Makers of pins, rollers and short shafts need a compact centerless grinding machine for small and medium batches. One operator sets it, dresses its wheels and changes between long bars fed through the gap and shouldered parts ground by plunging. Changing work diameter must not mean rebuilding the machine, and the operator must be able to grind out taper. We expect to build 120 a year.

The machine stands on an ordinary workshop floor among coolant, oil and abrasive grit, which must stay out of its bearings, drives and electrics. It runs for whole shifts. Customers already stock the wheels listed below. Coolant and oil units stand beside the machine.

| Need | Target or limit |
| --- | --- |
| Work diameter | 1 to 30 mm |
| Grinding wheel, given | 305 x 150 mm, bore 120, marked 35 m/s |
| Regulating wheel, given | 205 x 150 mm, bore 90 |
| Rim speed, new grinding wheel | at least 27 m/s, never over 35 |
| Main motor power | at least 5 kW |
| Regulating wheel speed | 10 to 250 rpm, adjustable while running |
| Regulating wheel tilt | at least 4° one way and 2° the other |
| Grinding forces | 600 N parting the wheels, 400 N down on the work support |
| Withdrawal after a plunge | at least 25 mm, with any work size |
| Hand setting of the gap | readable to 0.002 mm |
| Dressing | full width of both wheels, in steps of 0.02 mm or finer |
| Coolant | 30 L/min, drained without flooding |
| Height of the work line | 950 to 1,200 mm |
| Space, doors closed | 2,300 wide, 1,500 deep, 1,800 mm high |
| Mass | up to 1,700 kg |
| Supply | three-phase, 400 V |

---

**What has to move toward what**

The work lies on a sloped blade between the two wheels. Three distances matter: grinding wheel to work, regulating wheel to blade, and blade height. In a plunge the first must close while the second stays as set.

I could put the grinding head on a slide. The work line would then stand still, but the slide would carry the 20 kg wheel, its belt pull, its dresser and its coolant pipe. I could also move only the regulating wheel, but it would then push the work across a fixed blade. I therefore fix the grinding head to the base. A lower slide carries the work rest and the regulating head together for the infeed. An upper slide on top of it sets the regulating wheel to the work diameter, and a swivel plate between the two corrects taper.

The stack runs from rails at 850 mm through a 38 mm bed, a 45 mm lower slide and a 37 mm swivel plate to 970 mm. The spindles lie 100 mm higher, at 1,070 mm. All ways are 60° dovetails with bronze gibs. Rolling guides would run lighter, but I prefer the damping of plain ways under a grinding load.

**Holding a 150 mm wide wheel**

An overhung wheel is easier to change. Its middle would lie 163 mm ahead of the nearest bearing, with the next bearing 125 mm further back. Taken as a plain 60 mm steel shaft, 600 N bends that by 600 x 163² x 288 / (3EI), or about 11 µm. A bearing in front gives a span of 323 mm with the wheel in its middle, and the same shaft bends 3 µm. I take the front bearing and accept that the front cover comes off to change a wheel.

The bearings are phosphor bronze bushes, 60 mm in bore and 66 mm long, on ground 59.9 mm journals. Half of 600 N on 60 x 66 mm is 0.08 MPa, so on the fast grinding spindle an oil film carries the grinding force easily. Twice the belt's 430 N of pull puts up to 860 x 197 / 125 = 1,360 N, or 0.34 MPa, on the rear bush; its Sommerfeld number is still about 0.4, which means a full film. Rolling bearings would need less oil care but damp less. Oil is metered to each bearing room, and the wheels can start only when the pressure switch has closed. The front bush sits in a cap that floats 0.5 mm each way in the cover. The cap is centred on the journal before its screws are tightened, so the front bush comes into line with the two in the head.

The spindle is 42CrMo4, in two pieces of 296 and 286 mm, joined by a pressed spigot and six screws on ground faces. In one piece it would be 574 mm long, and our lathe takes 300. The grinding wheel is clamped on blotters by a flange with six M8 screws. Three weights in a dovetail groove of that flange balance it.

**Two speeds**

A four-pole motor driving directly at 1,450 rpm gives π x 0.305 x 1,450 / 60 = 23 m/s, which is too slow. A two-pole motor would exceed 35 m/s. Pulleys of 170 and 130 mm give 1,896 rpm and 30.3 m/s. The 5.5 kW motor stands low in the base and pulls through a banded belt of three ribs. It rides on four threaded rods, which both slacken and tension the belt.

At full power the rim pulls with 5,500 / 30.3 = 182 N. The regulating wheel has to hold back up to 182 x 0.1025 = 19 Nm. A 1.5 kW servo gear motor at 500 rpm, geared 28 to 44 by a timing belt, gives 45 Nm and 318 rpm.

The regulating head tilts on a 25 mm pin whose axis meets the spindle axis in the middle of the wheel, so the gap there stays put. Four M12 bolts clamp it, and the ends of their slots stop it at -3 and +5°. At 5° and 100 rpm, work passes at π x 0.205 x 100 x sin 5° = 5.6 m/min. A tilted wheel must be dressed hollow, so its dresser swivels through the same angles.

**Closing the gap**

A servo turns a 32 x 5 ball screw under the lower slide. For 600 N of grinding force plus friction I allow 2,000 N, which takes 2,000 x 0.005 / (2π x 0.9) = 1.8 Nm. The screw lies between two rails and a cross wall, out of the coolant. An adjustable M10 screw that meets the end of the bed is the dead stop.

By hand, a screw of 4 mm pitch moves the upper slide. A 40:1 worm, engaged through a cone clutch, reduces that to 0.1 mm a turn, and 100 divisions make 0.001 mm. Each dresser has a hydraulic traverse of 170 mm and a 1.25 mm feed screw with 125 divisions.

The blade is hardened tool steel, 6 mm thick with a 30° top. It suits work from 8 mm up. Thinner work needs a thinner blade, since the blade must stand clear between the wheels.

Long bars run between four guide plates, a pair before the wheels and a pair behind them. With plates on the regulating side alone, a bar could stray into the edge of the grinding wheel and be thrown. The plates on the grinding side are the same two pieces turned about. They end 3 mm short of the wheel, and their slots follow work from 8 to 30 mm.

Shouldered parts are placed by an M6 rod, held by a nut on each side of a 9.5 mm steel plate on the front of the work rest. On the regulating cover this end stop would tilt with the head: at 5°, and 140 mm from the middle of the wheel, it would lie 140 x sin 5° = 12 mm too high or too low. The rod reaches up to 40 mm in between the wheels, and a slight tilt of the regulating wheel holds the part against it. For long bars two screws are loosened and the plate lifts off.

**Castings, sheet and bought parts**

At 120 a year, sand-cast iron suits the base, heads and slides. It gives damping and closed shapes without long welds. It asks for draft, about 3 mm of stock on machined faces and windows for the cores. The base has 24 mm walls, and its windows become access openings. Its rim and 50 mm kerbs hold the coolant.

The cabinet, belt guards and pendant box are laser-cut, bent and powder-coated sheet. The cabinet has no vents, to keep grit out; the gap round the cables in its grommet is packed with sealing putty after wiring. I estimate 160 W inside; over roughly 3.2 m² of free wall at 5.5 W/m²K that is a rise of 9 K. Braking the regulating wheel at 250 rpm adds up to 182 x 2.68 = 490 W, or 28 K if burnt inside, so a brake resistor outside the cabinet must be added before release. Feed screws, the feed nut and small shafts are turned or milled. Wheels, motors, ball screw, belts, seals, valves and controls are bought.

**Order of assembly**

The base goes on its jack screws and takes the motor, then the ball screw, bed, lower slide, swivel plate and upper slide. Each head is built on the bench with its bushes, dresser, spindle and wheel. The grinding wheel is balanced on its spindle before the head takes it. Shims set the end float to 0.15 mm. The regulating head goes on with its belt drive already fitted, then the work rest, its end stop and the grinding head, whose belt and guard follow. The cabinet, pendant and wiring follow, and the access plates close the base. Last come dressing and trial parts.

**Check against the brief**

- Work diameter: missed in part. The fitted blade takes 8 to 30 mm. Smaller work needs thinner blades and closer guide plates. The guide plates on the regulating side follow through-fed work only to about 17 mm.
- Wheels: met, both given sizes fit.
- Rim speed: met, 30.3 m/s, and 31.3 with the motor unloaded at 1,500 rpm.
- Main motor: met, 5.5 kW.
- Regulating speed: 318 rpm meets the top, and a knob on the pendant sets the speed while running. The low end is missed for now and still to be tested, because I estimate that the rear bush leaves its full oil film below about 40 rpm.
- Tilt: met, -3 to +5°.
- Grinding forces: the shaft and bush figures above are low; the stiffness of the whole machine is to be tested. The 400 N aren't shown: on the 30° top they push the blade sideways with 231 N, and its bending has to be worked out.
- Withdrawal: met. Of 40 mm, 30 mm work uses at most 9 to open the gap, which leaves at least 31.
- Hand setting: met, 0.001 mm a division.
- Dressing: met, 10 mm past each wheel edge, or 4 mm at one edge with the regulating wheel's dresser swivelled by 5°; 0.01 mm a division.
- Coolant: the drain is met by calculation. Over a 143 mm chute, 30 L/min stands 16 mm deep, under 50 mm kerbs. Flow through the nozzle is to be tested.
- Work line: met, about 1,070 mm.
- Space: met, 2,080 wide, about 1,280 deep and 1,610 mm high.
- Mass: met by estimate, 1,470 kg.
- Supply: met, 400 V.
- Coolant, oil and grit: not shown. Seals, guards and a closed cabinet are drawn, but the protection class of motors and controls must still be fixed.
- Whole shifts: not shown; the warming of the spindles has to be worked out.

Some weak spots stay open. With the guide plates set for grinding, the swivel has only about 0.6° each way; its full 5° needs the upper slide drawn back. It has no scale, and its screws shift the gap by 1 mm a turn from edge to edge, so grinding out taper needs a dial gauge. The dresser slides overhang at the end of their stroke, where their sag must be worked out, and the diamonds have neither coolant jets nor a drag angle; they need both. There are no limit switches, which infeed and dressers need. The base and the pendant arm have heavy places that may cast porous, so the foundry has to work out the feeders, and the first castings are to be sectioned.

Next to do, none of it drawn yet in the model below:

1. Feed the regulating spindle with VG 46 instead of VG 10, since a film at 10 rpm needs 40 / 10 = 4 times the viscosity. That costs a second oil unit with its own pressure switch, and the drain of the thicker oil has to be checked.
2. Add a second pair of regulating-side guide plates for 17 to 30 mm work. For a 30 mm bar their faces belong at least 19.5 mm from the middle of the blade, but the screws of the present plates stand at 18.8 mm. The second pair needs feet that turn inward, and threads of its own in the work rest.
3. Add thinner blades for work from 1 to 8 mm. Their stiffness has to be worked out, and so have guide plates to go with them: the present ones on the regulating side stay 4 mm from the middle of the blade, where 1 mm work needs 0.5 mm.

All three must be in the model before its release, and so must the brake resistor, the limit switches and the diamonds' coolant jets and drag angle.

design.py (build123d, millimetres) builds the pieces and their assembly, and ends with product, the parts list, where each made piece names the folder of its shop programs. Its other words: bodies: what moves as one, the first standing still; joins: how the copies of a body hold; joints: a tree, each at 0 in the pose drawn; stops: copies that meet at the end of a range; couples: gears, screws, belts and cables; followers: pushed along until they touch; cables: drawn only; order: each copy with the way it comes from, and how far; show: about six seconds of the product at work; yearly: how many are made in a year; spec: the ratings, loads, sizes and flows of such a product; tolerances: datums, sizes and fits that matter, by piece. Part 1 of 5:

FILE: design.py
"""Compact NC centerless grinder with a 305 mm wheel."""
import math
from functools import cache

from build123d import *


LEFT, RIGHT, FRONT, BACK, DOWN, UP = (-1, 0, 0), (1, 0, 0), (0, -1, 0), (0, 1, 0), (0, 0, -1), (0, 0, 1)
CUT, BOTH, HERE, FLIP = Mode.SUBTRACT, (-1, 1), Location(), Rot(180, 0, 0)
PITCH = {4: 0.7, 5: 0.8, 6: 1, 8: 1.25, 10: 1.5, 12: 1.75, 16: 2, 24: 3}  # ISO coarse threads
CLEAR = {4: 4.5, 5: 5.5, 6: 6.6, 8: 9, 10: 11, 12: 13.5, 16: 17.5}  # their clearance holes
HEAD_ROOM = {6: 11, 8: 15, 10: 18, 12: 20, 16: 26}  # and counterbores
THIN, SHEET, THICK, PLATE = 1.52, 1.9, 3.04, 12.7  # stock gauges
DRAFT, STOCK, CORNER = 1.1, 3, 8.5  # sand castings' draft and machining stock; milled inside corners
TOOLING_D, TOOLING_SINK = 9, 5
RUN, SLIP, PRESS = 0.05, 0.03, 0.06  # running play, play of a hub, and interference, on the shaft's diameter

# Base
BASE_X, BASE_Y, BASE_Z = (-4, 984), (-4, 864), (102, 860)
BAND_Z, BAND, BASE_WALL, RIM = 615, 2, 24, 32
DECK, PAD_Z, RAIL_W, KERB = 740, 850, 44, 50  # coolant tray, and the rails and kerbs in it
RAIL_Y, WELL_X = 75, (450, 960)  # the bed's rails and a cross wall keep the ball screw in a dry well
DRAIN_X, DRAIN_W, CHUTE_L = 760, 146, 150  # 33 L/min leave over the chute 17 mm deep
FOOT_X, FOOT_Y, FOOT_Z, POCKET = (88, 892), (55, 805), (122, 160), (96, 96, 110)
PAD_H, PAD_SEAT, JACK_THREAD, JACK_SQUARE, JACK_L = 80, 62, (22, 102), 108, 130
FRONT_PLATE, SIDE_PLATE, NAME_PLATE = (402, 402), (670, 390), (334, 160)
REAR_PLATE = (470, 470)
PLATE_EDGE, NAME_EDGE, WINDOW_EDGE = 17, 7, 35
BLOCK_SEAT, ARM_SEAT, SIDE_CUTTER = (706, 870), (648, 787), 125  # milled on the drafted walls; they run out with the cutter's radius
GLAND_AT = [(5, -75), (5, -125)]

# Wheels and spindles; a head's origin lies on its spindle, in the middle of its wheel
MID_Y, SPINDLE_Z, GRIND_X, WORK_D = 310, 1070, 320, 12
GRIND_D, GRIND_BORE, REG_D, REG_BORE, WHEEL_W = 305, 120, 205, 90, 150
REG_X = GRIND_X + GRIND_D / 2 + WORK_D + REG_D / 2
GRIND_FLANGE, REG_FLANGE, FLANGE_T = 160, 130, (24, 18)
GRIND_SCREWS, REG_SCREWS, NOSE_CIRCLE = (47, 8), (39.5, 6), 55  # radius of each screw circle, and the thread
BLOTTER, RELIEF_D = 0.5, 128  # screws at 10 Nm press the wheel with 5 MPa, clear of its bore's edge
BALANCE_R, BALANCE_W, BALANCE_H, BALANCE_ANGLE = 67, 18, 8, 76  # dovetail for three weights, which cancel up to 10 kg mm
JOURNAL, BUSH_D, BUSH_L, BUSH_RIM, RIM_D, COLLAR_D, SEAT_D, SPIGOT_D = 60, 75, 66, 6, 82, 80, 40, 40
JOURNAL_D, SPIGOT_FIT = JOURNAL - 0.1, 0.02  # pressing closes a bush by 0.01 to 0.05, which leaves 0.08 for the oil as a rule, and 0.04 at the least
OIL_GROOVE, RETURN_SLOT = (4, 1), (6, 2.5, BUSH_L - 3.5)  # width, depth and length
NOSE_Y, THRUST_Y, PULLEY_Y, END_FLOAT = (93, 108), (130, 321), (335, 385), 0.15
SHIM_D, SHIM_T = 50, 1  # DIN 988, chosen at assembly, in steps of 0.1, to give the end float
HEAD_Y, WALL_Y, PARTING_Y, BOSS_R, CORE_D = (-135, 333), 118, 140, 72, 68  # depth of the heads
COVER_Y, COVER_BOSS_Y, CAP_D, CAP_T, CAP_CIRCLE, CENTRE_D, CENTRE_T = -160, -180, 122, 24, 53, 78, 16
CAP_SLEEVE, CAP_FLOAT, CAP_BUSH_Z, CAP_SEAL = (93, 63), 1, -53, (85, 8)  # the cap carries the front bush, and floats in the cover until it is screwed tight
ARBOR_END, COVER_REAR = COVER_BOSS_Y - CAP_BUSH_Z - BUSH_L, COVER_BOSS_Y + CAP_SLEEVE[1]
OIL_ROOM = 84, (THRUST_Y[0] + BUSH_L + 2, THRUST_Y[1] - BUSH_L - 2)  # cored between the bushes
HEAD_TOP, HEAD_SIDE, GUARD_SEAT, HEAD_FOOT = 186, 64, 145, PAD_Z - SPINDLE_Z
WHEEL_COVER = [(-94, HEAD_TOP), (-178, 71), (-181, 19), (-287, 18), (-280, -75), (-254, -114), (-254, -206), (15, -206), (28, -131), (HEAD_SIDE + STOCK, -11), (HEAD_SIDE + STOCK, HEAD_TOP)]
REG_COVER = [(-60, 158), (-60, -20), (0, -66), (134, -72), (134, 106)]
DISC_AT, DISC_D, DATA_AT, DATA_PLATE = (-99, 86), 72, (-205, -52), (97, 140)

# Main drive
MOTOR_PD, SPINDLE_PD, BELT_C, BELT_PITCH, BELT_W, BELT_TOP = 170, 130, 718.9, 15.88, 13, 3.3  # 1450 rpm to 1896 rpm on a banded belt of three A 74 ribs
GROOVE_ANGLE = 38
MOTOR_H, MOTOR_SHAFT, MOTOR_END = 132, 38, 80  # IEC frame 132 S
MOTOR_Y, MOTOR_Z = MID_Y + PULLEY_Y[1] - MOTOR_END - 1, SPINDLE_Z - BELT_C - MOTOR_H
MOTOR_FEET = [(s * 108, y) for s in BOTH for y in (-89, -229)]
MOTOR_RODS, MOTOR_ROD_L, RIB_TOP = [(s * 155, y) for s in BOTH for y in (-59, -259)], 150, 160  # the motor rises on its rods to take the belt, and sinks to tension it
SHELF_Z, GEAR_H, SERVO_PD, REG_PD = 183, 100, 71.3, 112  # HTD 8M, 28 and 44 teeth: 500 rpm to 318 rpm
SERVO_AT, TAKE_UP = (292, SHELF_Z + PLATE + GEAR_H), (-25, 4)  # the gear motor slides in to take the belt, and out to tension it
STANDOFF_L = 75

# Slides; their origins lie on the swivel's axis, in their undersides
PIVOT_X, PIVOT_D, BED_T, LOWER_T, SEAT_T, SWIVEL_T, LEDGE_T, UPPER_H = 783, 25, 38, 45, 32, 37, 12, 190
LOWER_Z = PAD_Z + BED_T
SWIVEL_Z = LOWER_Z + LOWER_T
UPPER_Z = SWIVEL_Z + SWIVEL_T
BED_X, LOWER_X, SWIVEL_X, UPPER_X, SEAT_END = (-333, 208), (-358, 257), (-60, 222), (-58, 217), -170
BED_W, LOWER_W, SWIVEL_W, UPPER_W = 170, 180, 172, 140  # half widths
BED_STEP, WAY_INSET = (166, 23), 10  # the bed's end reaches over the rim
WAY_H, WAY_GAP, WAY_PLAY, GIB_T, WAY_SLOPE = 16, 0.5, 0.03, 8, math.tan(math.radians(30))  # 60 degree dovetails
BED_WAY, SWIVEL_WAY, DRESSER_WAY = 140, 100, 30  # their half widths
SLIDE_PARTING = WAY_H - STOCK
LONG_GIB, GIB = (500, (-210, -70, 70, 210)), (260, (-100, 0, 100))  # length and screw seats
LONG_GIB_X, GIB_X, GIB_REACH = -70, 80, 31
LOCK_X, LOCK_H, LOCK_PAD = 150, 10, (8, 13)  # the lock bears on the way through a bevelled pad
STOP_BAR, STOP_BAR_X, STOP_H, STOP_GAP = (25, 70, 30), 244.5, 7, 2  # dead stop, set after dressing to end the infeed 1 mm before the blade meets the wheel
STOP_Y = 45  # the stop screw passes behind the access cap
TONGUE, YOKE_Y, YOKE_T, YOKE_X, YOKE_Z = (10, 198), 178, 19.05, (30, 50), (22, 43, 61)  # two screws in a yoke swivel the head, 0.38 degrees a turn
GIB_SECTION = [(WAY_PLAY + (z - WAY_H) * WAY_SLOPE + t, z) for z, t in ((WAY_GAP, 0), (WAY_H + WAY_GAP, 0), (WAY_H + WAY_GAP, GIB_T), (WAY_GAP, GIB_T))]
TRAVEL, WEAR, SWIVEL, TILT, CLAMP_R = 40, 23, 5, (-3, 5), 160  # WEAR: how far the slides can follow worn wheels
CARRIER_FACE = PIVOT_X + UPPER_X[0] - REG_X
TILT_BOLTS, TILT_FLANGE, TILT_SCREW = [(s * 119, z) for s in BOTH for z in (-10, 35)], 23, (160, 170)
LID_T, BAR_T, TILT_THREAD, TILT_HEX, BOLT_POCKET = 9.53, 6.35, (6, 85), (163, 177), 102
BLADE_T, BLADE_L, BLADE_Z, BLADE_SLOPE = 6, 152, (55, 148.5), 30  # a blade for 8 to 30 mm work; thinner ones go down to 1 mm
BLADE_EARS, BLADE_SCREW_Z = 276, 70  # its ears carry the work in and out; forks let it rise 8 mm
REST_X, REST_FOOT, REST_POSTS, REAR_POST, REST_H, REST_WALL, REST_SLOT = (-22, 24), 18, (85, 140), 112, 123, 82, ((-10, BLADE_T / 2), 90)
GUIDE_Y, GUIDE_H, GUIDE_FOOT, GUIDE_SET = (78, 134), 34, 20, (-2, 4)  # plates in line with the wheels
END_STOP_Z, END_STOP_T, END_STOP_L = 154, 9.53, 120  # a threaded rod in line with the work places it for a plunge
BLADE_X = GRIND_X + GRIND_D / 2 + WORK_D / 2

# Infeed: a 32 x 5 ball screw
INFEED_X, INFEED_Z, LEAD, BRACKET_X, BLOCK_T, BOX_L, BOX_FLANGE = 980, 790, 5, (27, 67), 60, 195, 16
BLOCK, BOX_ROOM, BEARING_Z, BEARING_D, ACCESS_Z, ACCESS_D = (92, 80), (61, 68), (50, 78), 75, 90, 50

# Hand feed: 4 mm a turn, and 0.1 mm through the worm
FEED_Z, FEED_PITCH, FEED_D, FEED_SHANK, FEED_SEAT, WORM_SHANK, NUT_X = 1040, 4, 24, 25, 20, 20, (85, 115)
WORM_X, MODULE, TEETH, WORM_PD, GEAR_W, BACKLASH = 941, 1.5, 40, 36, 14, 0.15
WORM_LEAD, WORM_Z = math.pi * MODULE, FEED_Z + (MODULE * TEETH + WORM_PD) / 2
GEAR_Z = WORM_X - PIVOT_X - UPPER_X[1]
HOUSING_Z, HOUSING_SPIGOT, SLEEVE_D, WORM_BEARING_Z, WORM_BEARING_D, WORM_END = (-12, 76), 66, 40, (26, 136, 146), 42, 18
WHEEL_SEAT, SLEEVE_HEAD, CONE_D, CONE_L, CONE_SLOPE = 36, (68, 6), 64, 8, math.tan(math.radians(20))  # the cone passes 10 Nm with 3 Nm on the knob
HANDWHEEL_L, HANDWHEEL_GAP, TICK_D, TICK_OFF, TICK_L, DIAL_TICKS = 48, 0.5, 1.191, 0.4, 4.5, 125  # a tick is 0.025 mm of hand feed, 0.001 of fine feed, 0.01 of a dresser
COARSE_WHEEL, FINE_HANDWHEEL = (172, 80, FEED_SEAT, (42, 68), 3, 160), (138, 70, WORM_END, (36, 52), 2, 100)  # rim, dial, bore, windows, spokes, ticks

# Dressers; z runs out along the quill
DRESSER_LEAN, DRESSER_LIFT, WING = (-48, 15), (15, -15), (135, 345)
ROOF_Z, PIVOT_OFF, ANGLE_X, ANGLE_H, ANGLE_FOOT, ANGLE_STEP = 138, -60, (-52, -26, 38), 172, 18, 32  # the right dresser swivels, to true a tilted wheel hollow
DRESSER_SEAT, DRESSER_FACE, DRESSER_TOP, DRESSER_Z, DRESSER_Y = -92, -68, -30, 262, (-135, 160)
PARKED, STROKE, QUILL_FEED, DRESS_PITCH = 85, 170, 20, 1.25
BARREL_D, BARREL_Z, BARREL_WALL, QUILL_D, QUILL_Z, LOCK_Z, DIAL_D, DIAL_H, HANDLE_T = 66, (205, 362), 14, 25, (185, 315), 255, 54, 38, 9.53
SLIDE_Y, SLIDE_W, SLIDE_T, DIAMOND_GAP, DIAMOND_SLOT = (-140, 150), 65, DRESSER_TOP - DRESSER_FACE, 2.5, ((145, 205), (100, 155))

# Coolant
PIPE_Y, PIPE_Z, PIPE_D, PIPE_PITCH, NOZZLE_X, NOZZLE_Y, NOZZLE_TOP = 75, 212, 20.955, 1.814, 152, (-80, 100), 170  # G1/2

# Cabinet; its origin is the lower right corner of its front frame
CAB_W, CAB_D, CAB_H, STEP_W, STEP_H, DOOR_T, DOOR_GAP, FRAME_W = 670, 576, 1255, 185, 862, 22, 2, 35
CAB_AT, CAB_PAD, DOOR_SEAL, SEAL_H = (-20, -216, 165), 4, (24, 32), (17.8, 6)  # the cabinet is sealed; its walls give off its 160 W at 9 K
CAB_BOLT_Y, CAB_BOLT_Z, CAB_BAR_W, CAB_BAR_T = (140, 320), (260, 680), 60, 9.53  # two bars inside lead the bolts' load to frame and back
DUCT_D, GROMMET_BORE = 63, 55  # the cables' way into the base
CAB_OUTLINE = [(-CAB_W, 0), (0, 0), (0, STEP_H), (-STEP_W, STEP_H), (-STEP_W, CAB_H), (-CAB_W, CAB_H)]
HINGE_Z, HINGE_R, LATCH_X, LATCH_Z = (52, 431, 810), 6, -563, (175, 1092)
ISOLATOR_AT, AMMETER_AT = (-567, 430), (-127, 732)
BACKPLATE_X, BACKPLATE_Z, BACKPLATE_Y = (-630, -230), (80, 1180), 545
DEVICES = {"Breaker": ((54, 90, 75), [(-570, 1060)]), "Contactor": ((55, 85, 95), [(-480, 1060)]), "Power supply": ((60, 125, 110), [(-330, 1060)]),
           "Controller": ((150, 90, 75), [(-430, 820)]), "Servo drive": ((85, 180, 170), [(-520, 540), (-350, 540)]), "Terminal row": ((240, 45, 45), [(-430, 250)]),
           "Pump starter": ((45, 90, 95), [(-570, 820), (-290, 820)])}
WING_X, WING_D, WING_Z, MESH, MESH_HOLE, MESH_PITCH = -130, 140, (862, 1142), (156, 280), 8, 12

# Pendant; its origin lies on the post's axis, under its floor
POST_WALL = 5
POST_AT, POST_D, POST_Z, ARM_Z, PENDANT_Z, PENDANT_TURN, PENDANT_SWING = (1030, -150), 63.5, (700, 1270), (690, 745), 1284, -7, 70
COLLAR_OD, COLLAR_H, STOP_Z = 90, 100, 1222
SLOT_FLOOR = 5 * math.sin(math.radians(PENDANT_SWING / 2)) - POST_D / 2 * math.cos(math.radians(PENDANT_SWING / 2))
ARM_PLATE, ARM_ROOM = ((-244, -72), (-37, 92)), [(-204, 126), (-208, 54), (-48, -8), (-20, 48), (-102, 126)]
ARM_CHANNEL = [(-60, 18), (-4, -10), (4, 10), (-52, 38)]  # leads the cable under the post
PENDANT_X, PENDANT_Y, PENDANT_H, VISOR = (-101, 285), (-69, 58), 292, (208, 25)
BUTTON_PITCH, BUTTON_HOLE = 41, 22.3  # 22 mm control stations
LIT_BUTTONS = [*[(-151 + k * BUTTON_PITCH, 90) for k in range(4)], (-53, -54)]
BUTTONS = [(-12, 0), (-12, -54), *[(-53 + k * BUTTON_PITCH, -108) for k in range(5)]]
SELECTORS, KNOB_AT, STOP_AT, JOG_AT = [(-139, 0), (-53, 0)], (153, -34), (153, -82), (-136, -84)
CONTROLS = [*LIT_BUTTONS, *BUTTONS, *SELECTORS, KNOB_AT, STOP_AT, JOG_AT]
SCREEN_AT, DISPLAY_AT = (94, 64), (71, -35)
SCREEN, DISPLAY, AMMETER = (165, 131, 40, (156, 123)), (96, 48, 70, (92, 45)), (80, 80, 40, (76, 76))  # bezel, depth and cut-out; the meters' to IEC 61554
LAMP_AT, LAMP_JOINTS, LAMP_TURN = (-21, -50), [(0, 91), (-157, 229), (51, 255)], 25


# ---------------------------------------------------------------- features

def on(way, *points):
    """Places at these points whose z looks that way."""
    return [Plane(p, x_dir=BACK if way[0] else RIGHT, z_dir=way).location for p in points]


def at(way, *point):
    return on(way, point)[0]


def ring(radius, count, z=0, start=0):
    return [Pos(0, 0, z) * p for p in PolarLocations(radius, count, start)]


def within(frame, places, lift=0):
    return [frame * p * Pos(0, 0, lift) for p in places]


def lifted(places, lift):
    return within(Location(), places, lift)


def rect(xs, ys, grow=0):
    return [(xs[0] - grow, ys[0] - grow), (xs[1] + grow, ys[0] - grow), (xs[1] + grow, ys[1] + grow), (xs[0] - grow, ys[1] + grow)]


def span(half, middle=0):
    return middle - half, middle + half


def corners(size, edge):
    return [Pos(x, y) for x, y in rect(span(size[0] / 2), span(size[1] / 2), -edge)]


def left_of(path, by, closed=False):
    """The corners of a line that runs beside this one."""
    points = [Vector(p) for p in path]
    normals = [Vector(UP).cross(b - a).normalized() for a, b in zip(points, points[1:] + points[:closed])]
    pairs = zip([normals[-1 if closed else 0], *normals], [*normals, normals[-1]])
    return [tuple(p + (a + b) * (by / (1 + a.dot(b))))[:2] for p, (a, b) in zip(points, pairs)]


def block(xs, ys, zs, mode=Mode.ADD):
    with Locations((sum(xs) / 2, sum(ys) / 2, sum(zs) / 2)):
        Box(*(abs(b - a) for a, b in (xs, ys, zs)), mode=mode)


def rod(d, z0, z1, mode=Mode.ADD, places=(Location(),)):
    with Locations(*lifted(places, (z0 + z1) / 2)):
        Cylinder(d / 2, abs(z1 - z0), mode=mode)


def hexagon(flats, z0, z1, mode=Mode.ADD):
    prism("Z", [tuple(p.position)[:2] for p in ring(flats / math.sqrt(3), 6)], z0, z1, mode=mode)


def prism(axis, outline, start, end, r=0, draft=0, mode=Mode.ADD, frame=Location()):
    """An outline with corners of radius r, extruded along the axis; with draft it narrows toward the end."""
    plane = {"X": Plane.YZ.offset(start), "Y": Plane.XZ.offset(-start), "Z": Plane.XY.offset(start)}[axis]
    with BuildSketch(plane) as sketch:
        Polygon(*outline, align=None)
        if r:
            fillet(sketch.vertices(), r)
    face, way = sketch.sketch.face(), getattr(Axis, axis).direction * (end - start)
    extrude(frame * (face if face.normal_at().dot(way) > 0 else -face), way.length, taper=draft, mode=mode)


def turned(*steps, bore=0, edge=0.5):
    """Revolves steps of (diameter, from, to) about z, with their outside edges broken."""
    outline = [(d / 2, z) for d, *zs in steps for z in zs]
    with BuildSketch(Plane.XZ) as sketch:
        Polygon((bore / 2, steps[0][1]), *outline, (bore / 2, steps[-1][2]), align=None)
        sizes = [0, *[step[0] for step in steps], 0]
        proud = [(d / 2, z) for k, (d, *zs) in enumerate(steps) for z, beside in zip(zs, (sizes[k], sizes[k + 2])) if d - beside > 3 * edge]
        chamfer([sketch.vertices().sort_by_distance(p)[0] for p in proud], edge)
    revolve(sketch.sketch, Axis.Z)


def holes(places, d, depth, above=0):
    rod(d, above, -depth, CUT, places)


def tap_drill(d, pitch):
    return round(d - pitch + 0.01, 1) if d < 15 else round(2 * (d - pitch)) / 2


def tapped(places, d, depth, drilled=None, above=0, pitch=None):
    """Blind threads, with the tap drill's hole under them."""
    pitch = pitch or PITCH[d]
    holes(places, d, depth, above)
    holes(places, tap_drill(d, pitch), drilled or depth + 2.5 * pitch)


def counterbored(places, d, depth, above):
    """Screw holes; the places are the seats of the heads."""
    holes(places, CLEAR[d], depth)
    holes(places, HEAD_ROOM[d], 0, above)


def tooling_holes(places, *faces):
    """For screws that hold a casting too wide for the vise; their heads are sunk under the faces, given as level and way"""
    rod(TOOLING_D, -10, 70, CUT, places)
    for z, out in faces:
        seats = [p * at(out, 0, 0, z) * Pos(0, 0, -TOOLING_SINK) for p in places]
        rod(2 * TOOLING_D, 0, TOOLING_SINK, CUT, seats)
        with Locations(*seats):
            Cone(0, TOOLING_D, 0.6 * TOOLING_D, align=(Align.CENTER, Align.CENTER, Align.MAX), mode=CUT)


def keyseat(d, width, depth, zs):
    """DIN 6885 A, on the +x side of a shaft."""
    with BuildSketch(Plane.YZ.offset(d / 2 - depth)) as seat:
        with Locations((0, sum(zs) / 2)):
            SlotOverall(zs[1] - zs[0], width, rotation=90)
    extrude(seat.sketch, depth, mode=CUT)


def arc_slots(plane, points, width, screw, angles, depth):
    """Slots about the plane's origin, whose ends stop screws at these points after these angles."""
    with BuildSketch(plane) as sketch:
        for x, y in points:
            spare = math.degrees((width - screw) / 2 / math.hypot(x, y))
            SlotArc(Edge.make_circle(math.hypot(x, y), start_angle=0, end_angle=angles[1] - angles[0] - 2 * spare), width, rotation=math.degrees(math.atan2(y, x)) + angles[0] + spare)
    extrude(sketch.sketch, depth, mode=CUT)


def slots(points, width, along, depth):
    """Slots that reach so far along x from these points."""
    with BuildSketch() as sketch:
        with Locations(*[p * Pos(sum(along) / 2, 0) for p in points]):
            SlotCenterToCenter(along[1] - along[0], width)
    extrude(sketch.sketch, depth, mode=CUT)


def cut_out(size, x, y, t):
    block(span(size[3][0] / 2, x), span(size[3][1] / 2, y), (0, t), CUT)


def ticks(d, count, z):
    rod(TICK_D, z - TICK_L, z + TICK_L, CUT, ring(d / 2 + TICK_OFF, count, start=90))

def strip(plane, path, t, length, r=None):
    """Bent sheet whose metal lies left of the path, extruded along the plane's normal."""
    r, inner = r or t, left_of(path, t)
    with BuildSketch(plane) as section:
        Polygon(*path, *inner[::-1], align=None)
        for a, b, c, beside in zip(path, path[1:], path[2:], inner[1:]):
            turns_left = (Vector(b) - Vector(a)).cross(Vector(c) - Vector(b)).Z > 0
            for corner, radius in zip((b, beside), (r + t, r) if turns_left else (r, r + t)):
                fillet(section.vertices().sort_by_distance(corner)[0], radius)
    extrude(section.sketch, length, dir=plane.z_dir)


def tray(outline, depth, t, open_sides=(), short=None, gap=0):
    """A sheet on z = 0 with a flange bent up from each side; short: the side that gives way at an inside corner; gap: relief at each flange's ends."""
    flat = left_of(outline, 2 * t, closed=True)
    prism("Z", flat, 0, t)
    for k, (a, b) in enumerate(zip(flat, flat[1:] + flat[:1])):
        way, relief = Vector(b) - Vector(a), t * (k - 1 == short) + gap
        if k not in open_sides:
            plane = Plane(a, x_dir=Vector(UP).cross(way), z_dir=way).offset(relief)
            strip(plane, [(-2 * t, depth), (-2 * t, 0), (t, 0)], t, way.length - relief - gap - (depth + 2 * t) * (k == short))


def dovetail(half, rear=0, high=WAY_H):
    """Section of a way that stands on z = 0; rear widens it for the gib."""
    foot, top = half - WAY_H * WAY_SLOPE, half + (high - WAY_H) * WAY_SLOPE
    return [(-foot, 0), (foot + rear, 0), (top + rear, high), (-top, high)]


def male_way(half, xs, z):
    """Mills the shoulders and the dovetail of a casting."""
    block(xs, span(300), (z, z + 50), CUT)
    prism("X", dovetail(half), *[x + inward for x, inward in zip(xs, (WAY_INSET, -WAY_INSET))], frame=Pos(0, 0, z))

def gibbed(half):
    return dovetail(half + WAY_PLAY, GIB_T + 0.3, WAY_H + WAY_GAP)


def female_way(half, gib_x, gib):
    prism("X", gibbed(half), -400, 400, mode=CUT)
    holes(gib_screws(half, gib_x, gib), 8, 30, above=12)


def gib_screws(half, gib_x, gib):
    return on(BACK, *[(gib_x + x, half + GIB_REACH, WAY_H / 2 + WAY_GAP) for x in gib[1]])


# ---------------------------------------------------------------- frames and screw patterns

def base_wall(x, y, turn, lean):
    return Pos(x, y, BAND_Z) * Rot(0, 0, turn) * Rot(90 + lean, 0, 0)


FRONT_PLATE_AT = base_wall(504, BASE_Y[0], 0, DRAFT) * Pos(0, -265)
SIDE_PLATE_AT = base_wall(BASE_X[1], 495, 90, DRAFT) * Pos(0, -205)
REAR_PLATE_AT = base_wall(GRIND_X + 45, BASE_Y[1], 180, DRAFT) * Pos(0, -240)
NAME_PLATE_AT = base_wall(190, BASE_Y[0] - BAND, 0, -DRAFT) * Pos(0, 82)
ACCESS = [(FRONT_PLATE_AT, FRONT_PLATE), (SIDE_PLATE_AT, SIDE_PLATE), (REAR_PLATE_AT, REAR_PLATE)]
CHUTE, OIL_DUCT = Pos(DRAIN_X, BASE_Y[1] - RIM + 4, DECK), at(BACK, 120, BASE_Y[1], DECK + 80)  # to the coolant tank and the oil unit
CHUTE_SCREWS = [Pos(s * 50, 14) for s in BOTH]
WELL_HOLES = [Pos(x, y, DECK) for x in (530, 655, 780, 905) for y in (275, 320)]  # studs hold the base on the mill here; later they drain the well
WALL_HOLES = on(LEFT, *[(BASE_X[0], y, z) for y in (240, 340) for z in (330, 550)])  # the same behind the cabinet, where they let the motor's air out
DISTRIBUTOR, DISTRIBUTOR_SCREWS = base_wall(300, BASE_Y[1] + BAND, 180, -DRAFT) * Pos(0, 170), [Pos(s * 68, 0) for s in BOTH]
DECK_DUCTS = [Pos(130, 560), Pos(600, 700)]  # cables come up here
FEET = [Pos(x, y) for y in FOOT_Y for x in FOOT_X]
GRIND, REG = HEADS = Pos(GRIND_X, MID_Y, SPINDLE_Z), Pos(REG_X, MID_Y, SPINDLE_Z)
AXIS, SPINDLE_KEY = at(BACK, 0, 0, 0), span(20, sum(PULLEY_Y) / 2 - 4)
MOTOR = Pos(GRIND_X, MOTOR_Y, MOTOR_Z)
BED, LOWER, SWIVEL_AT, UPPER = (Pos(PIVOT_X, MID_Y, z) for z in (PAD_Z, LOWER_Z, SWIVEL_Z, UPPER_Z))
REST = Pos(BLADE_X, MID_Y, LOWER_Z + SEAT_T)
INFEED = at(RIGHT, INFEED_X, MID_Y, INFEED_Z)
BALL_NUT = at(RIGHT, BRACKET_X[1], 0, INFEED_Z - LOWER_Z)
FEED, WORM = at(RIGHT, UPPER_X[1], 0, FEED_Z - UPPER_Z), at(FRONT, WORM_X - PIVOT_X, 0, WORM_Z - UPPER_Z)
TILT_AXIS = at(RIGHT, UPPER_X[0], 0, SPINDLE_Z - UPPER_Z)
LEAN = [Rot(0, lean, 0) for lean in DRESSER_LEAN]
# a dresser's ways run along y, and its base and slide are drawn like the other slides
WAYS = [lean * Plane((DRESSER_FACE, 0, DRESSER_Z + lift), x_dir=BACK, z_dir=RIGHT).location for lean, lift in zip(LEAN, DRESSER_LIFT)]
DRESSER_PIVOT, ANGLE_BOLTS = LEAN[1] * Pos(PIVOT_OFF, 0, ROOF_Z), [(12, s * 108) for s in BOTH]
DRESSER_WAYS = [head * way for head, way in zip(HEADS, WAYS)]
QUILLS = [head * lean * Pos(0, PARKED, 0) for head, lean in zip(HEADS, LEAN)]
CAB, ARM = Pos(*CAB_AT), Pos(*POST_AT, ARM_Z[0])
DOOR = at(BACK, 0, -DOOR_T - DOOR_GAP, 0)
PENDANT = Pos(*POST_AT, PENDANT_Z) * Rot(0, 0, PENDANT_TURN)
COLLAR_TURN, STOP_SCREW = Rot(0, 0, -PENDANT_TURN - PENDANT_SWING / 2), at(FRONT, 0, -POST_D / 2, STOP_Z - POST_Z[0])
PANEL = at(FRONT, sum(PENDANT_X) / 2, PENDANT_Y[0] - THICK, PENDANT_H / 2)
PANEL_SIZE = (PENDANT_X[1] - PENDANT_X[0] - 2 * SHEET - 1, PENDANT_H - 2 * SHEET - 1)
SERVO_RUN, SERVO_SLOPE = math.hypot(*SERVO_AT), math.degrees(math.atan2(SERVO_AT[1], SERVO_AT[0]))

HEAD_SCREWS = [Pos(s * 100, y, HEAD_FOOT + 28) for s in BOTH for y in (205, 300)]
COVER_SCREWS = [on(FRONT, *[(x, HEAD_Y[0], z) for x, z in xz]) for xz in ([(-81, 174), (48, 174), (-168, 64), (-234, -192), (-10, -192)], [(-40, 142), (122, 88), (122, -55)])]
COVER_DOWELS = [on(FRONT, *[(x, HEAD_Y[0], z) for x, z in xz]) for xz in ([(-15, 175), (-120, -194)], [(40, 121), (124, -32)])]
COVER_GRIP, DOWEL_D, DOWEL_IN, DOWEL_DEPTH = 16, 10, 12, 14
CAP = at(FRONT, 0, COVER_BOSS_Y, 0)
CAP_TURN, CAP_SCREWS = (Rot(0, 0, 0), Rot(0, 0, 120)), ring(CAP_CIRCLE, 3, start=90)
# Oil enters the room at a bush's small end, runs along its groove and over its thrust face, and leaves by the slot in its back
CAP_PORTS, OUTLET_ANGLE = [Rot(0, 0, a) * at(RIGHT, CAP_D / 2, 0, z) for a, z in ((150, 16), (270, 6.5))], (240, 150)  # each head's grooves lie clear of its load
BOSS_PORTS = [[Rot(0, a, 0) * at(UP, 0, y, BOSS_R - 4) for a, y in ((0, sum(THRUST_Y) / 2), (outlet, THRUST_Y[0] + 50), (outlet, THRUST_Y[1] - 50))] for outlet in OUTLET_ANGLE]
GUARD_SCREWS = on(RIGHT, *[(HEAD_SIDE, y, 176) for y in (-60, 110)]), on(RIGHT, *[(HEAD_SIDE, -147.5, z) for z in (155, 78)])
DISC_SCREW, LAMP_SCREWS, CLAMP_SCREWS = [Pos(0, 28)], corners((72, 60), 9), [Pos(0, s * 28) for s in BOTH]
LAMP, PIPE_CLAMP = Pos(*LAMP_AT, HEAD_TOP), Pos(22, PIPE_Y, HEAD_TOP)
PIPE_GUIDE, PIPE_SET = at(BACK, 12, 18, PIPE_Z - HEAD_TOP), 18  # a screw in the pipe's keyway keeps the nozzle upright as it follows the wheel
NOZZLE, GALLERY, DISC = Pos(NOZZLE_X, 0, NOZZLE_TOP), at(BACK, 0, NOZZLE_Y[1], -70), at(FRONT, DISC_AT[0], COVER_Y, DISC_AT[1])
STANDOFFS = [on(BACK, *[(x, HEAD_Y[1], z) for x, z in xz]) for xz in ([(0, -100), (0, -170)], [(75, 76), (210, 165)])]
SERVO_FEET = [Pos(SERVO_AT[0] + s * 85, y) for s in BOTH for y in (215, 305)]
SHELF, SHELF_BOLTS = Pos(0, 0, SHELF_Z), [Pos(214, 176), Pos(414, 176), Pos(414, 300)]
BED_SCREWS = [Pos(x, s * RAIL_Y, BED_T + WAY_H - 13) for s in BOTH for x in (-290, -90, 125)]
BED_TOOLING, SLIDE_TOOLING = ([Pos(x, y) for x, y in rect(xs, span(75))] for xs in ((-230, 60), (-40, 200)))
HEAD_TOOLING = on(BACK, *[(x, PARTING_Y, z) for x, z in ((-70, 140), (40, 130), (-230, -40), (-200, -150), (-60, -140))])
BRACKET_SCREWS = [Pos(x, y, LOWER_T - 11) for x, y in rect(span(10, sum(BRACKET_X) / 2), span(20))]
BALL_NUT_SCREWS, BEARING_SCREWS, SERVO_SCREWS = ring(32.5, 4, start=45), ring(29, 4, start=45), ring(72.5, 4, start=45)
BOX_SCREWS, ACCESS_CAP = [Pos(x, y) for x, y in rect(span(81), span(48))], at(BACK, 0, 74, ACCESS_Z)
CLAMP_BARS, BAR_SCREWS, REST_SCREWS = [Pos(0, s * (CLAMP_R - 2)) for s in BOTH], [Pos(s * 30, 0) for s in BOTH], [Pos(0, s * CLAMP_R) for s in BOTH]
SWIVEL_SCREWS = [bar * p for bar in CLAMP_BARS for p in BAR_SCREWS]
APRON, FLAP, WAY_COVER = Pos(-262, 0, SEAT_T), Pos(-348, 0, SEAT_T), Pos(248, 0, LOWER_T)
APRON_SCREWS, FLAP_SCREWS = ([Pos(0, y) for y in (-162, rear)] for rear in (162, 110))
WAY_OIL = on(FRONT, *[(x, 2 - LOWER_W, 12) for x in (-125, 68)]) + on(BACK, (-80, LOWER_W - 2, 12))
LOCK = at(FRONT, LOCK_X, 2 - LOWER_W, LOCK_H)
STOP_BAR_AT, STOP_BAR_SCREWS = Pos(STOP_BAR_X, STOP_Y, WAY_H + WAY_GAP), [Pos(STOP_BAR_X, STOP_Y + s * 20, LOWER_T - 11) for s in BOTH]
DEAD_STOP = at(RIGHT, STOP_BAR[0] / 2, 0, STOP_H - WAY_H - WAY_GAP)
YOKE, YOKE_SCREWS = at(FRONT, 0, YOKE_Y + YOKE_T, 0), [Pos(s * 40, 32) * FLIP for s in BOTH]
PUSH_SCREWS = [at((s, 0, 0), s * YOKE_X[1], LOWER_T + LEDGE_T / 2, YOKE_T / 2) for s in BOTH]
NUT_SCREWS = [Pos(sum(NUT_X) / 2, s * 28, SWIVEL_T + WAY_H) for s in BOTH]
LID_SCREWS = [Pos(x, s * 112, UPPER_H) for s in BOTH for x in (-15, 206)]
HOUSING_SCREWS, WORM_SCREWS, FEED_OIL = ring(46, 4, start=45), ring(29, 3, start=90), at(BACK, 0, 40, 38)
VALVE, VALVE_SCREWS = at(RIGHT, UPPER_X[1], 110, 160), [Pos(14, -32), Pos(14, 12)]
BLADE_SCREWS = on(LEFT, *[(BLADE_T / 2, y, BLADE_SCREW_Z) for y in (-55, 0, 55)])
GUIDE, GUIDE_SCREWS = Pos(WORK_D / 2, 0, REST_H), [[Pos(12.8, s * y) for y in (91, 105)] for s in BOTH]
GUIDES = [GUIDE, Rot(0, 0, 180) * GUIDE]  # the grinding side takes the same plates, turned about
GUIDE_SEATS = [side * Pos(shift, 0) * p for side, shift in zip(GUIDES, (0, -2.8)) for pair in GUIDE_SCREWS for p in pair]
END_STOP, END_STOP_SCREWS = at(FRONT, 0, -REST_POSTS[1], END_STOP_Z), [Pos(-4, z - END_STOP_Z) for z in (56, 78)]
DRESSER_SCREWS = [Pos(x, s * 15, DRESSER_SEAT - DRESSER_FACE) for s in BOTH for x in (-100, 110)]
BARREL_SCREWS, HANDLE_SCREWS = [Pos(PARKED, s * 15, WAY_H + WAY_GAP + 9) for s in BOTH], [Pos(s * 16, 0) for s in BOTH]
BARREL_STOP, BARREL_STOP_SCREWS = Pos(PARKED - 36.3, 0, SLIDE_T), [Pos(0, s * 19) for s in BOTH]
END_PLATE, END_PLATE_SCREWS = at(LEFT, SLIDE_Y[0], 0, SLIDE_T / 2), [Pos(s * 50, -8) for s in BOTH]
CYLINDER_SCREWS, CYLINDER = on(RIGHT, *[(DRESSER_Y[1], s * 30, -12) for s in BOTH]), at(RIGHT, DRESSER_Y[1], 0, -DRESSER_FACE)
CAB_SCREWS = on(LEFT, *[(CAB_PAD, y, z) for y in CAB_BOLT_Y for z in CAB_BOLT_Z])
CAB_BARS = on(LEFT, *[(CAB_AT[0] - THICK, 0, z) for z in CAB_BOLT_Z])
CAB_DUCT, BACK_GLANDS = at(LEFT, CAB_PAD, 230, 470), on(BACK, *[(-130, CAB_D, z) for z in (120, 180, 240)])  # mains in; oil unit and coolant pump out
BLOCK_BRACKET, BLOCK_SCREWS = at(RIGHT, 0, 505, 0), ([Pos(s * 14, 838) for s in BOTH], [Pos(5, z) for z in (940, 997)])
MESH_AT = at(FRONT, WING_X + 7 + MESH[0] / 2, CAB_D + WING_D, sum(WING_Z) / 2)
MESH_ROW, MESH_COUNT = MESH_PITCH * math.sqrt(3) / 2, (11, 12)
MESH_ROWS = Pos(6, -MESH_ROW / 2), Pos(6 + MESH_PITCH / 2, MESH_ROW / 2)
MESH_SCREWS = [Pos(14 - MESH[0] / 2, z) for z in (-125, 0, 125)]
ARM_SCREWS = on(FRONT, *[(x, -POST_AT[1], z) for x, z in rect(*ARM_PLATE, -16)])
ARM_DUCT = at(FRONT, -160, -POST_AT[1], 14)
POST_SCREWS = [Rot(0, 0, a) * at(RIGHT, POST_D / 2 + 10, 0, 33) for a in (0, 60)]
COLLAR_SCREWS, PANEL_SCREWS = ring(35, 4, start=45), [Pos(s * 184, z) for s in BOTH for z in (62, -133)]
COLLAR_LOCK = Rot(0, 0, 135) * at(RIGHT, POST_D / 2, 0, -62)
DEVICE_AT = {name: on(FRONT, *[(x, BACKPLATE_Y, z) for x, z in places]) for name, (size, places) in DEVICES.items()}
DEVICE_SCREWS = [p * Pos(0, s * (DEVICES[name][0][1] / 2 + 7)) for name, places in DEVICE_AT.items() for p in places for s in BOTH]
EARTH = at(FRONT, -590, BACKPLATE_Y, 250)
JUNCTION = at(FRONT, 150, PENDANT_Y[1] - SHEET, 200)
JUNCTION_SCREWS = [Pos(s * 67, 0) for s in BOTH]


# ---------------------------------------------------------------- base

@cache
def base_body():
    with BuildPart() as body:
        prism("Z", rect(BASE_X, BASE_Y), BAND_Z, BASE_Z[0], 14, DRAFT)
        prism("Z", rect(BASE_X, BASE_Y, BAND), BAND_Z, BASE_Z[1], 16, DRAFT)
        prism("Z", rect(BASE_X, BASE_Y, -RIM), BASE_Z[1], DECK, 15, DRAFT, CUT)
        prism("Z", rect(span(DRAIN_W / 2 + 4, DRAIN_X), span(RIM + 5, BASE_Y[1])), BASE_Z[1], DECK, 0, DRAFT, CUT)
        for xs, y in [*[(WELL_X, s * RAIL_Y) for s in BOTH], *[(span(130, GRIND_X), p.position.Y) for p in HEAD_SCREWS[:2]]]:
            prism("Z", rect(xs, span(RAIL_W / 2, MID_Y + y)), DECK, PAD_Z + STOCK, 8, DRAFT)
        prism("Z", rect((WELL_X[0], WELL_X[0] + RAIL_W), span(RAIL_Y, MID_Y)), DECK, PAD_Z + STOCK, 0, DRAFT)
        prism("Z", rect(span(116, GRIND_X), span(44, MID_Y + sum(PULLEY_Y) / 2)), DECK, DECK + KERB, 12, DRAFT)  # keeps coolant off the belts
        for duct in DECK_DUCTS:
            prism("Z", rect(span(34, duct.position.X), span(34, duct.position.Y)), DECK, DECK + KERB, 12, DRAFT)
    return body.part


def foot_pockets():
    with BuildPart() as pockets:
        for x in FOOT_X:
            for y, inward in zip(BASE_Y, (1, -1)):
                prism("Y", rect(span(POCKET[0] / 2, x), (FOOT_Z[1], FOOT_Z[1] + POCKET[2])), y, y + inward * POCKET[1], 10)
    return pockets.part


@cache
def base_room():
    """The hollow of the base, with its windows and the arches in its skirt."""
    with BuildPart() as room:
        for z in (BASE_Z[0], DECK - BASE_WALL):
            prism("Z", rect(BASE_X, BASE_Y, -BASE_WALL), BAND_Z, z, 20, DRAFT)
        for x, out_x in zip(FOOT_X, BOTH):
            for y, out_y in zip(FOOT_Y, BOTH):
                block((x + 90 * out_x, x - 68 * out_x), (y + 60 * out_y, y - 57 * out_y), (FOOT_Z[0], 290), CUT)
            prism("Y", [(x - 46, BASE_Z[0]), (x + 46, BASE_Z[0]), (x + 38, FOOT_Z[0]), (x - 38, FOOT_Z[0])], *BASE_Y)
        prism("X", [(160, BASE_Z[0]), (700, BASE_Z[0]), (680, FOOT_Z[0]), (180, FOOT_Z[0])], *BASE_X)
        for _, y in MOTOR_RODS[:2]:
            block(BASE_X, span(22, MOTOR_Y + y), (FOOT_Z[0], RIB_TOP), CUT)
        for place, (w, h) in ACCESS:
            prism("Z", rect(span(w / 2), span(h / 2), -WINDOW_EDGE), 0, -BASE_WALL - 5, 20, frame=place)
        prism("Z", rect(span(100, GRIND_X), span(30, MID_Y + sum(PULLEY_Y) / 2)), DECK - BASE_WALL, DECK + KERB, 10)
        rod(DUCT_D, 10, -36, places=[CAB_DUCT])
        rod(40, 10, -36, places=[INFEED])
        rod(40, DECK - BASE_WALL, DECK + KERB, places=DECK_DUCTS)
    return room.part

def make_base():
    with BuildPart() as base:
        add(base_body())
        add([base_room(), foot_pockets()], mode=CUT)
        block((50, PIVOT_X + BED_STEP[0] + 1), (150, 700), (PAD_Z, PAD_Z + STOCK), CUT)
        prism("Z", rect((INFEED_X, INFEED_X + 130), span(BLOCK[0] + SIDE_CUTTER / 2, MID_Y)), *BLOCK_SEAT, SIDE_CUTTER / 2, mode=CUT)
        prism("Z", rect([POST_AT[0] + x + s * SIDE_CUTTER / 2 for x, s in zip(ARM_PLATE[0], BOTH)], (-130, 0)), *ARM_SEAT, SIDE_CUTTER / 2, mode=CUT)
        holes(lifted(FEET, FOOT_Z[1]), 24, FOOT_Z[1] - FOOT_Z[0])
        holes([Pos(GRIND_X + x, MOTOR_Y + y, RIB_TOP) for x, y in MOTOR_RODS], 16, RIB_TOP - FOOT_Z[0])
        tapped(within(GRIND, HEAD_SCREWS, -28), 16, 26)
        tapped([Pos(PIVOT_X + p.position.X, MID_Y + p.position.Y, PAD_Z) for p in BED_SCREWS], 12, 23)
        tapped([*within(INFEED, BOX_SCREWS), *within(ARM, ARM_SCREWS)], 10, 17)
        holes([ARM * ARM_DUCT], 20, 30)
        holes(CAB_SCREWS, 32, 0, above=10)
        holes(CAB_SCREWS, 12, 30)
        for place, size in ACCESS:
            tapped(within(place, corners(size, PLATE_EDGE)), 8, 13)
        tapped(within(NAME_PLATE_AT, corners(NAME_PLATE, NAME_EDGE)), 4, 8)
        holes([OIL_DUCT], 40, 45, above=5)
        holes([*WELL_HOLES, *WALL_HOLES], TOOLING_D, BASE_WALL + 10)
        tapped([*within(CHUTE, CHUTE_SCREWS), *within(DISTRIBUTOR, DISTRIBUTOR_SCREWS)], 6, 12)
    return base.part

def make_chute():
    """It is bedded in sealant."""
    with BuildPart() as chute:
        strip(Plane.XZ.offset(-CHUTE_L), [(-DRAIN_W / 2, 70), (-DRAIN_W / 2, 0), (DRAIN_W / 2, 0), (DRAIN_W / 2, 70)], THIN, CHUTE_L)
        rod(CLEAR[6] + 0.4, 0, THIN, CUT, CHUTE_SCREWS)
    return chute.part


def make_foot_pad():
    with BuildPart() as pad:
        with BuildSketch(Plane.XZ) as section:
            Polygon((0, 0), (55, 0), (55, 42), (34, 46), (34, PAD_H), (10, PAD_H), (10, PAD_SEAT), (0, PAD_SEAT), align=None)
            fillet([section.vertices().sort_by_distance(p)[0] for p in ((55, 42), (34, 46), (34, PAD_H))], 8)
        revolve(axis=Axis.Z)
    return pad.part


def make_jack_screw():
    with BuildPart() as screw:
        turned((19.5, 0, JACK_THREAD[0]), (24, *JACK_THREAD), (20, JACK_THREAD[1], JACK_L), edge=1)
        with Locations(*ring(8.5, 4, JACK_SQUARE)):
            block((0, 5), span(10), (0, JACK_L), CUT)  # 17 mm square
    return screw.part


def make_plate(size, t=THICK, edge=PLATE_EDGE, screw=8, r=8):
    with BuildPart() as plate:
        prism("Z", rect(span(size[0] / 2), span(size[1] / 2)), 0, t, r)
        if screw:
            rod(CLEAR[screw] + 0.5, 0, t, CUT, corners(size, edge))
    return plate.part


def make_front_plate():
    return make_plate(FRONT_PLATE)


def make_name_plate():
    return make_plate(NAME_PLATE, edge=NAME_EDGE, screw=4, r=3)


def make_data_plate():
    return make_plate(DATA_PLATE, 0.61, screw=None, r=3)


def make_side_plate():
    with BuildPart() as plate:
        add(make_plate(SIDE_PLATE))
        rod(25.5, 0, THICK, CUT, [Pos(*p) for p in GLAND_AT])
    return plate.part


def make_rear_plate():
    with BuildPart() as plate:
        add(make_plate(REAR_PLATE))
        with BuildSketch():
            with GridLocations(170, 30, 2, 8):
                SlotOverall(150, 8)  # air for the motor
        extrude(amount=THICK, mode=CUT)
    return plate.part


def make_motor_plate():
    with BuildPart() as plate:
        prism("Z", rect(span(180), (-285, -33)), -PLATE, 0, 10)
        holes([Pos(*p) for p in MOTOR_RODS], CLEAR[16], PLATE)
        holes([Pos(*p) for p in MOTOR_FEET], 10, PLATE)
    return plate.part


def make_tension_plate():
    with BuildPart() as plate:
        prism("Z", rect((194, 460), (154, 322)), 0, PLATE, 8)
        slots(SHELF_BOLTS, CLEAR[12], [-x for x in TAKE_UP[::-1]], PLATE)
        rod(10, 0, PLATE, CUT, SERVO_FEET)
    return plate.part


def make_pulley(pitch_d, bore, key, hub=0):
    """Three ISO 5291 grooves of section AJ; key: width, and depth in the hub."""
    width, top = PULLEY_Y[1] - PULLEY_Y[0], pitch_d / 2 + BELT_TOP
    with BuildPart() as pulley:
        turned(*[(70, -hub, 0)] * bool(hub), (2 * top, 0, width), bore=bore)
        with BuildSketch(Plane.XZ):
            with Locations(*[(top - 6, width / 2 + k * BELT_PITCH) for k in (-1, 0, 1)]):
                Trapezoid(BELT_W, 12, 90 - GROOVE_ANGLE / 2, rotation=90)
        revolve(axis=Axis.Z, mode=CUT)
        block((0, bore / 2 + key[1]), span(key[0] / 2), (-hub, width), CUT)
    return pulley.part


MOTOR_KEYWAY, SPINDLE_KEYWAY = (10.1, 3.3), (12, 3.3)  # DIN 6885; the motor's is a D10 sliding fit


def make_motor_pulley():
    return make_pulley(MOTOR_PD, MOTOR_SHAFT, MOTOR_KEYWAY, MID_Y + PULLEY_Y[0] - MOTOR_Y)


def make_spindle_pulley():
    return make_pulley(SPINDLE_PD, SEAT_D, SPINDLE_KEYWAY)


def make_end_washer():
    with BuildPart() as washer:
        turned((56, 0, 6), bore=13)
    return washer.part


GUARD_OUTLINE = rect(span(100), (-275, 90)), [(-30, -72), (SERVO_RUN + 60, -72), (SERVO_RUN + 60, 72), (-30, 72), (-72, 30), (-72, -30)]  # clear of through-fed bars
GUARD_HOLES = [[Pos(p.position.X, p.position.Z) for p in within(Rot(0, slope, 0), places)] for slope, places in zip((0, SERVO_SLOPE), STANDOFFS)]


def make_drive_guard(side, open_sides=()):
    """A pan over a belt drive, drawn from its outer face toward the head."""
    with BuildPart() as guard:
        tray(GUARD_OUTLINE[side], STANDOFF_L - 3, THIN, open_sides, gap=2 * side)
        rod(CLEAR[6] + 0.4, 0, THIN, CUT, GUARD_HOLES[side])
    return guard.part


def make_guard_back(side, *pulleys):
    """It shuts the pan toward the head, and goes on over the pulleys."""
    with BuildPart() as back:
        prism("Z", GUARD_OUTLINE[side], 0, THIN, 5)
        rod(CLEAR[6] + 0.4, 0, THIN, CUT, GUARD_HOLES[side])
        for d, x in zip(pulleys, (0, SERVO_RUN)):
            rod(round(d) + 12, 0, THIN, CUT, [Pos(x, 0)])
    return back.part


def make_belt_guard():
    return make_drive_guard(0, open_sides=(0,))


def make_belt_guard_back():
    return make_guard_back(0, SPINDLE_PD)


def make_belt_cover():
    return make_drive_guard(1)


def make_belt_cover_back():
    return make_guard_back(1, REG_PD, SERVO_PD + 17)


# ---------------------------------------------------------------- heads and spindles

def head_casting(side, outline, cavity, rear):
    """A guard that opens toward the gap, and the bearing boss with its webs behind; the left one has a wing for its dresser."""
    front, back = HEAD_Y[0] - STOCK, HEAD_Y[1] + STOCK
    with BuildPart() as head:
        prism("Y", outline, PARTING_Y, front, 8, DRAFT)
        if not side:
            prism("Y", rect((DRESSER_SEAT - 23, DRESSER_SEAT + 8), WING), PARTING_Y, front, 7, DRAFT, frame=LEAN[side])
        prism("Y", cavity, front, WALL_Y, 12, DRAFT, CUT)
        with BuildSketch(Plane(AXIS * Pos(0, 0, PARTING_Y))):
            Circle(BOSS_R)
        extrude(amount=back - PARTING_Y, taper=DRAFT)
        prism("Y", rear, PARTING_Y, back, 6, DRAFT)
    return head.part


def head_machining(side):
    block(span(500), (HEAD_Y[0], HEAD_Y[0] - 10), span(500), CUT)
    block(span(500), (HEAD_Y[1], HEAD_Y[1] + 10), span(500), CUT)
    rod(BUSH_D, WALL_Y, HEAD_Y[1], CUT, [AXIS])
    rod(OIL_ROOM[0], *OIL_ROOM[1], CUT, [AXIS])
    rod(COLLAR_D + 20, WALL_Y, THRUST_Y[0] + BUSH_RIM, CUT, [AXIS])
    rod(COLLAR_D + 20, THRUST_Y[1] - BUSH_RIM, HEAD_Y[1], CUT, [AXIS])
    prism("Z", rect(span(16), span(PARKED + 16)), *DIAMOND_SLOT[side], CORNER, mode=CUT, frame=LEAN[side])  # the diamond's way to the wheel
    tapped(COVER_SCREWS[side], 8, 17)
    holes(COVER_DOWELS[side], DOWEL_D, DOWEL_DEPTH)
    tapped(STANDOFFS[side], 6, 12)
    holes(BOSS_PORTS[side], 16, 0, above=8)
    tapped(BOSS_PORTS[side], 6, 7, drilled=35)


@cache
def wheelhead_casting():
    outline = [(73, 192), (-98, 192), (-183, 75), (-183, 24), (-292, 24), (-285, -77), (-259, -116), (-259, -211), (20, -211), (33, -131), (73, -40)]
    cavity = [(120, 164), (-82, 164), (-166, 49), (-166, -5), (-262, -5), (-257, -70), (-232, -108), (-232, -178), (120, -178)]
    rear = [(-18, -55), (-18, -185), (-130, -185), (-130, -226), (130, -226), (130, -185), (18, -185), (18, -55)]
    return head_casting(0, outline, cavity, rear)


def make_wheelhead():
    with BuildPart() as head:
        add(wheelhead_casting())
        head_machining(0)
        with Locations(WAYS[0]):
            block((-150, 150), (-72, 90), (DRESSER_SEAT - DRESSER_FACE, 0), CUT)
        holes(within(WAYS[0], DRESSER_SCREWS), 8, 25)
        block(span(400), span(400), (HEAD_FOOT, HEAD_FOOT - 20), CUT)
        block((-120, 100), span(400), (HEAD_TOP, HEAD_TOP + 20), CUT)
        block((HEAD_SIDE, 100), span(150), (GUARD_SEAT, 200), CUT)
        holes(HEAD_TOOLING, TOOLING_D, PARTING_Y - WALL_Y)  # for screws that hold it on the mill
        counterbored(HEAD_SCREWS, 16, 30, above=10)
        tapped([*GUARD_SCREWS[0], *within(LAMP, LAMP_SCREWS), *within(PIPE_CLAMP, CLAMP_SCREWS)], 6, 13)
    return head.part


@cache
def carrier_casting():
    outline = [(-73, 170), (-73, -35), (-40, -73), (147, -73), (147, 111)]
    cavity = [(-130, 155), (-130, -120), (112, -120), (112, 90)]
    shelf = [(15, 55), (55, 25), (135, 124), (195, 124), (222, 146), (440, 146), (440, SHELF_Z + 5.5), (196, SHELF_Z + 5.5), (184, 160), (100, 160)]
    return head_casting(1, outline, cavity, shelf)


def make_carrier():
    with BuildPart() as carrier:
        add(carrier_casting())
        head_machining(1)
        block((CARRIER_FACE, 160), span(PARTING_Y), (-100, 120), CUT)
        block((180, 450), (130, 350), (SHELF_Z, 200), CUT)
        holes(on(RIGHT, *[(CARRIER_FACE, y, z) for y, z in TILT_BOLTS[:2]]), 12, 30)
        tapped(on(RIGHT, *[(CARRIER_FACE, y, z) for y, z in TILT_BOLTS[2:]]), 12, 20)
        holes([at(RIGHT, CARRIER_FACE, 0, 0)], PIVOT_D, 32)
        holes([Pos(*TILT_SCREW, 165)], 12, 45)
        tapped(within(SHELF, SHELF_BOLTS), 12, 23)
        with Locations(LEAN[1]):
            block((-130, 0), span(PARTING_Y), (ROOF_Z, ROOF_Z + 20), CUT)
        holes([DRESSER_PIVOT], PIVOT_D, 32)
        holes([DRESSER_PIVOT * Pos(*p) for p in ANGLE_BOLTS], 12, 32)
    return carrier.part


@cache
def cover_casting(side):
    face = HEAD_Y[0] + STOCK
    with BuildPart() as cover:
        prism("Y", (WHEEL_COVER, REG_COVER)[side], face, COVER_Y, 5, 2)
        for r, end, way in ((64, COVER_BOSS_Y - STOCK, FRONT), (55, COVER_REAR + STOCK, BACK)):
            with BuildSketch(Plane(at(way, 0, face, 0))):
                Circle(r)
            extrude(amount=abs(end - face), taper=DRAFT)
    return cover.part
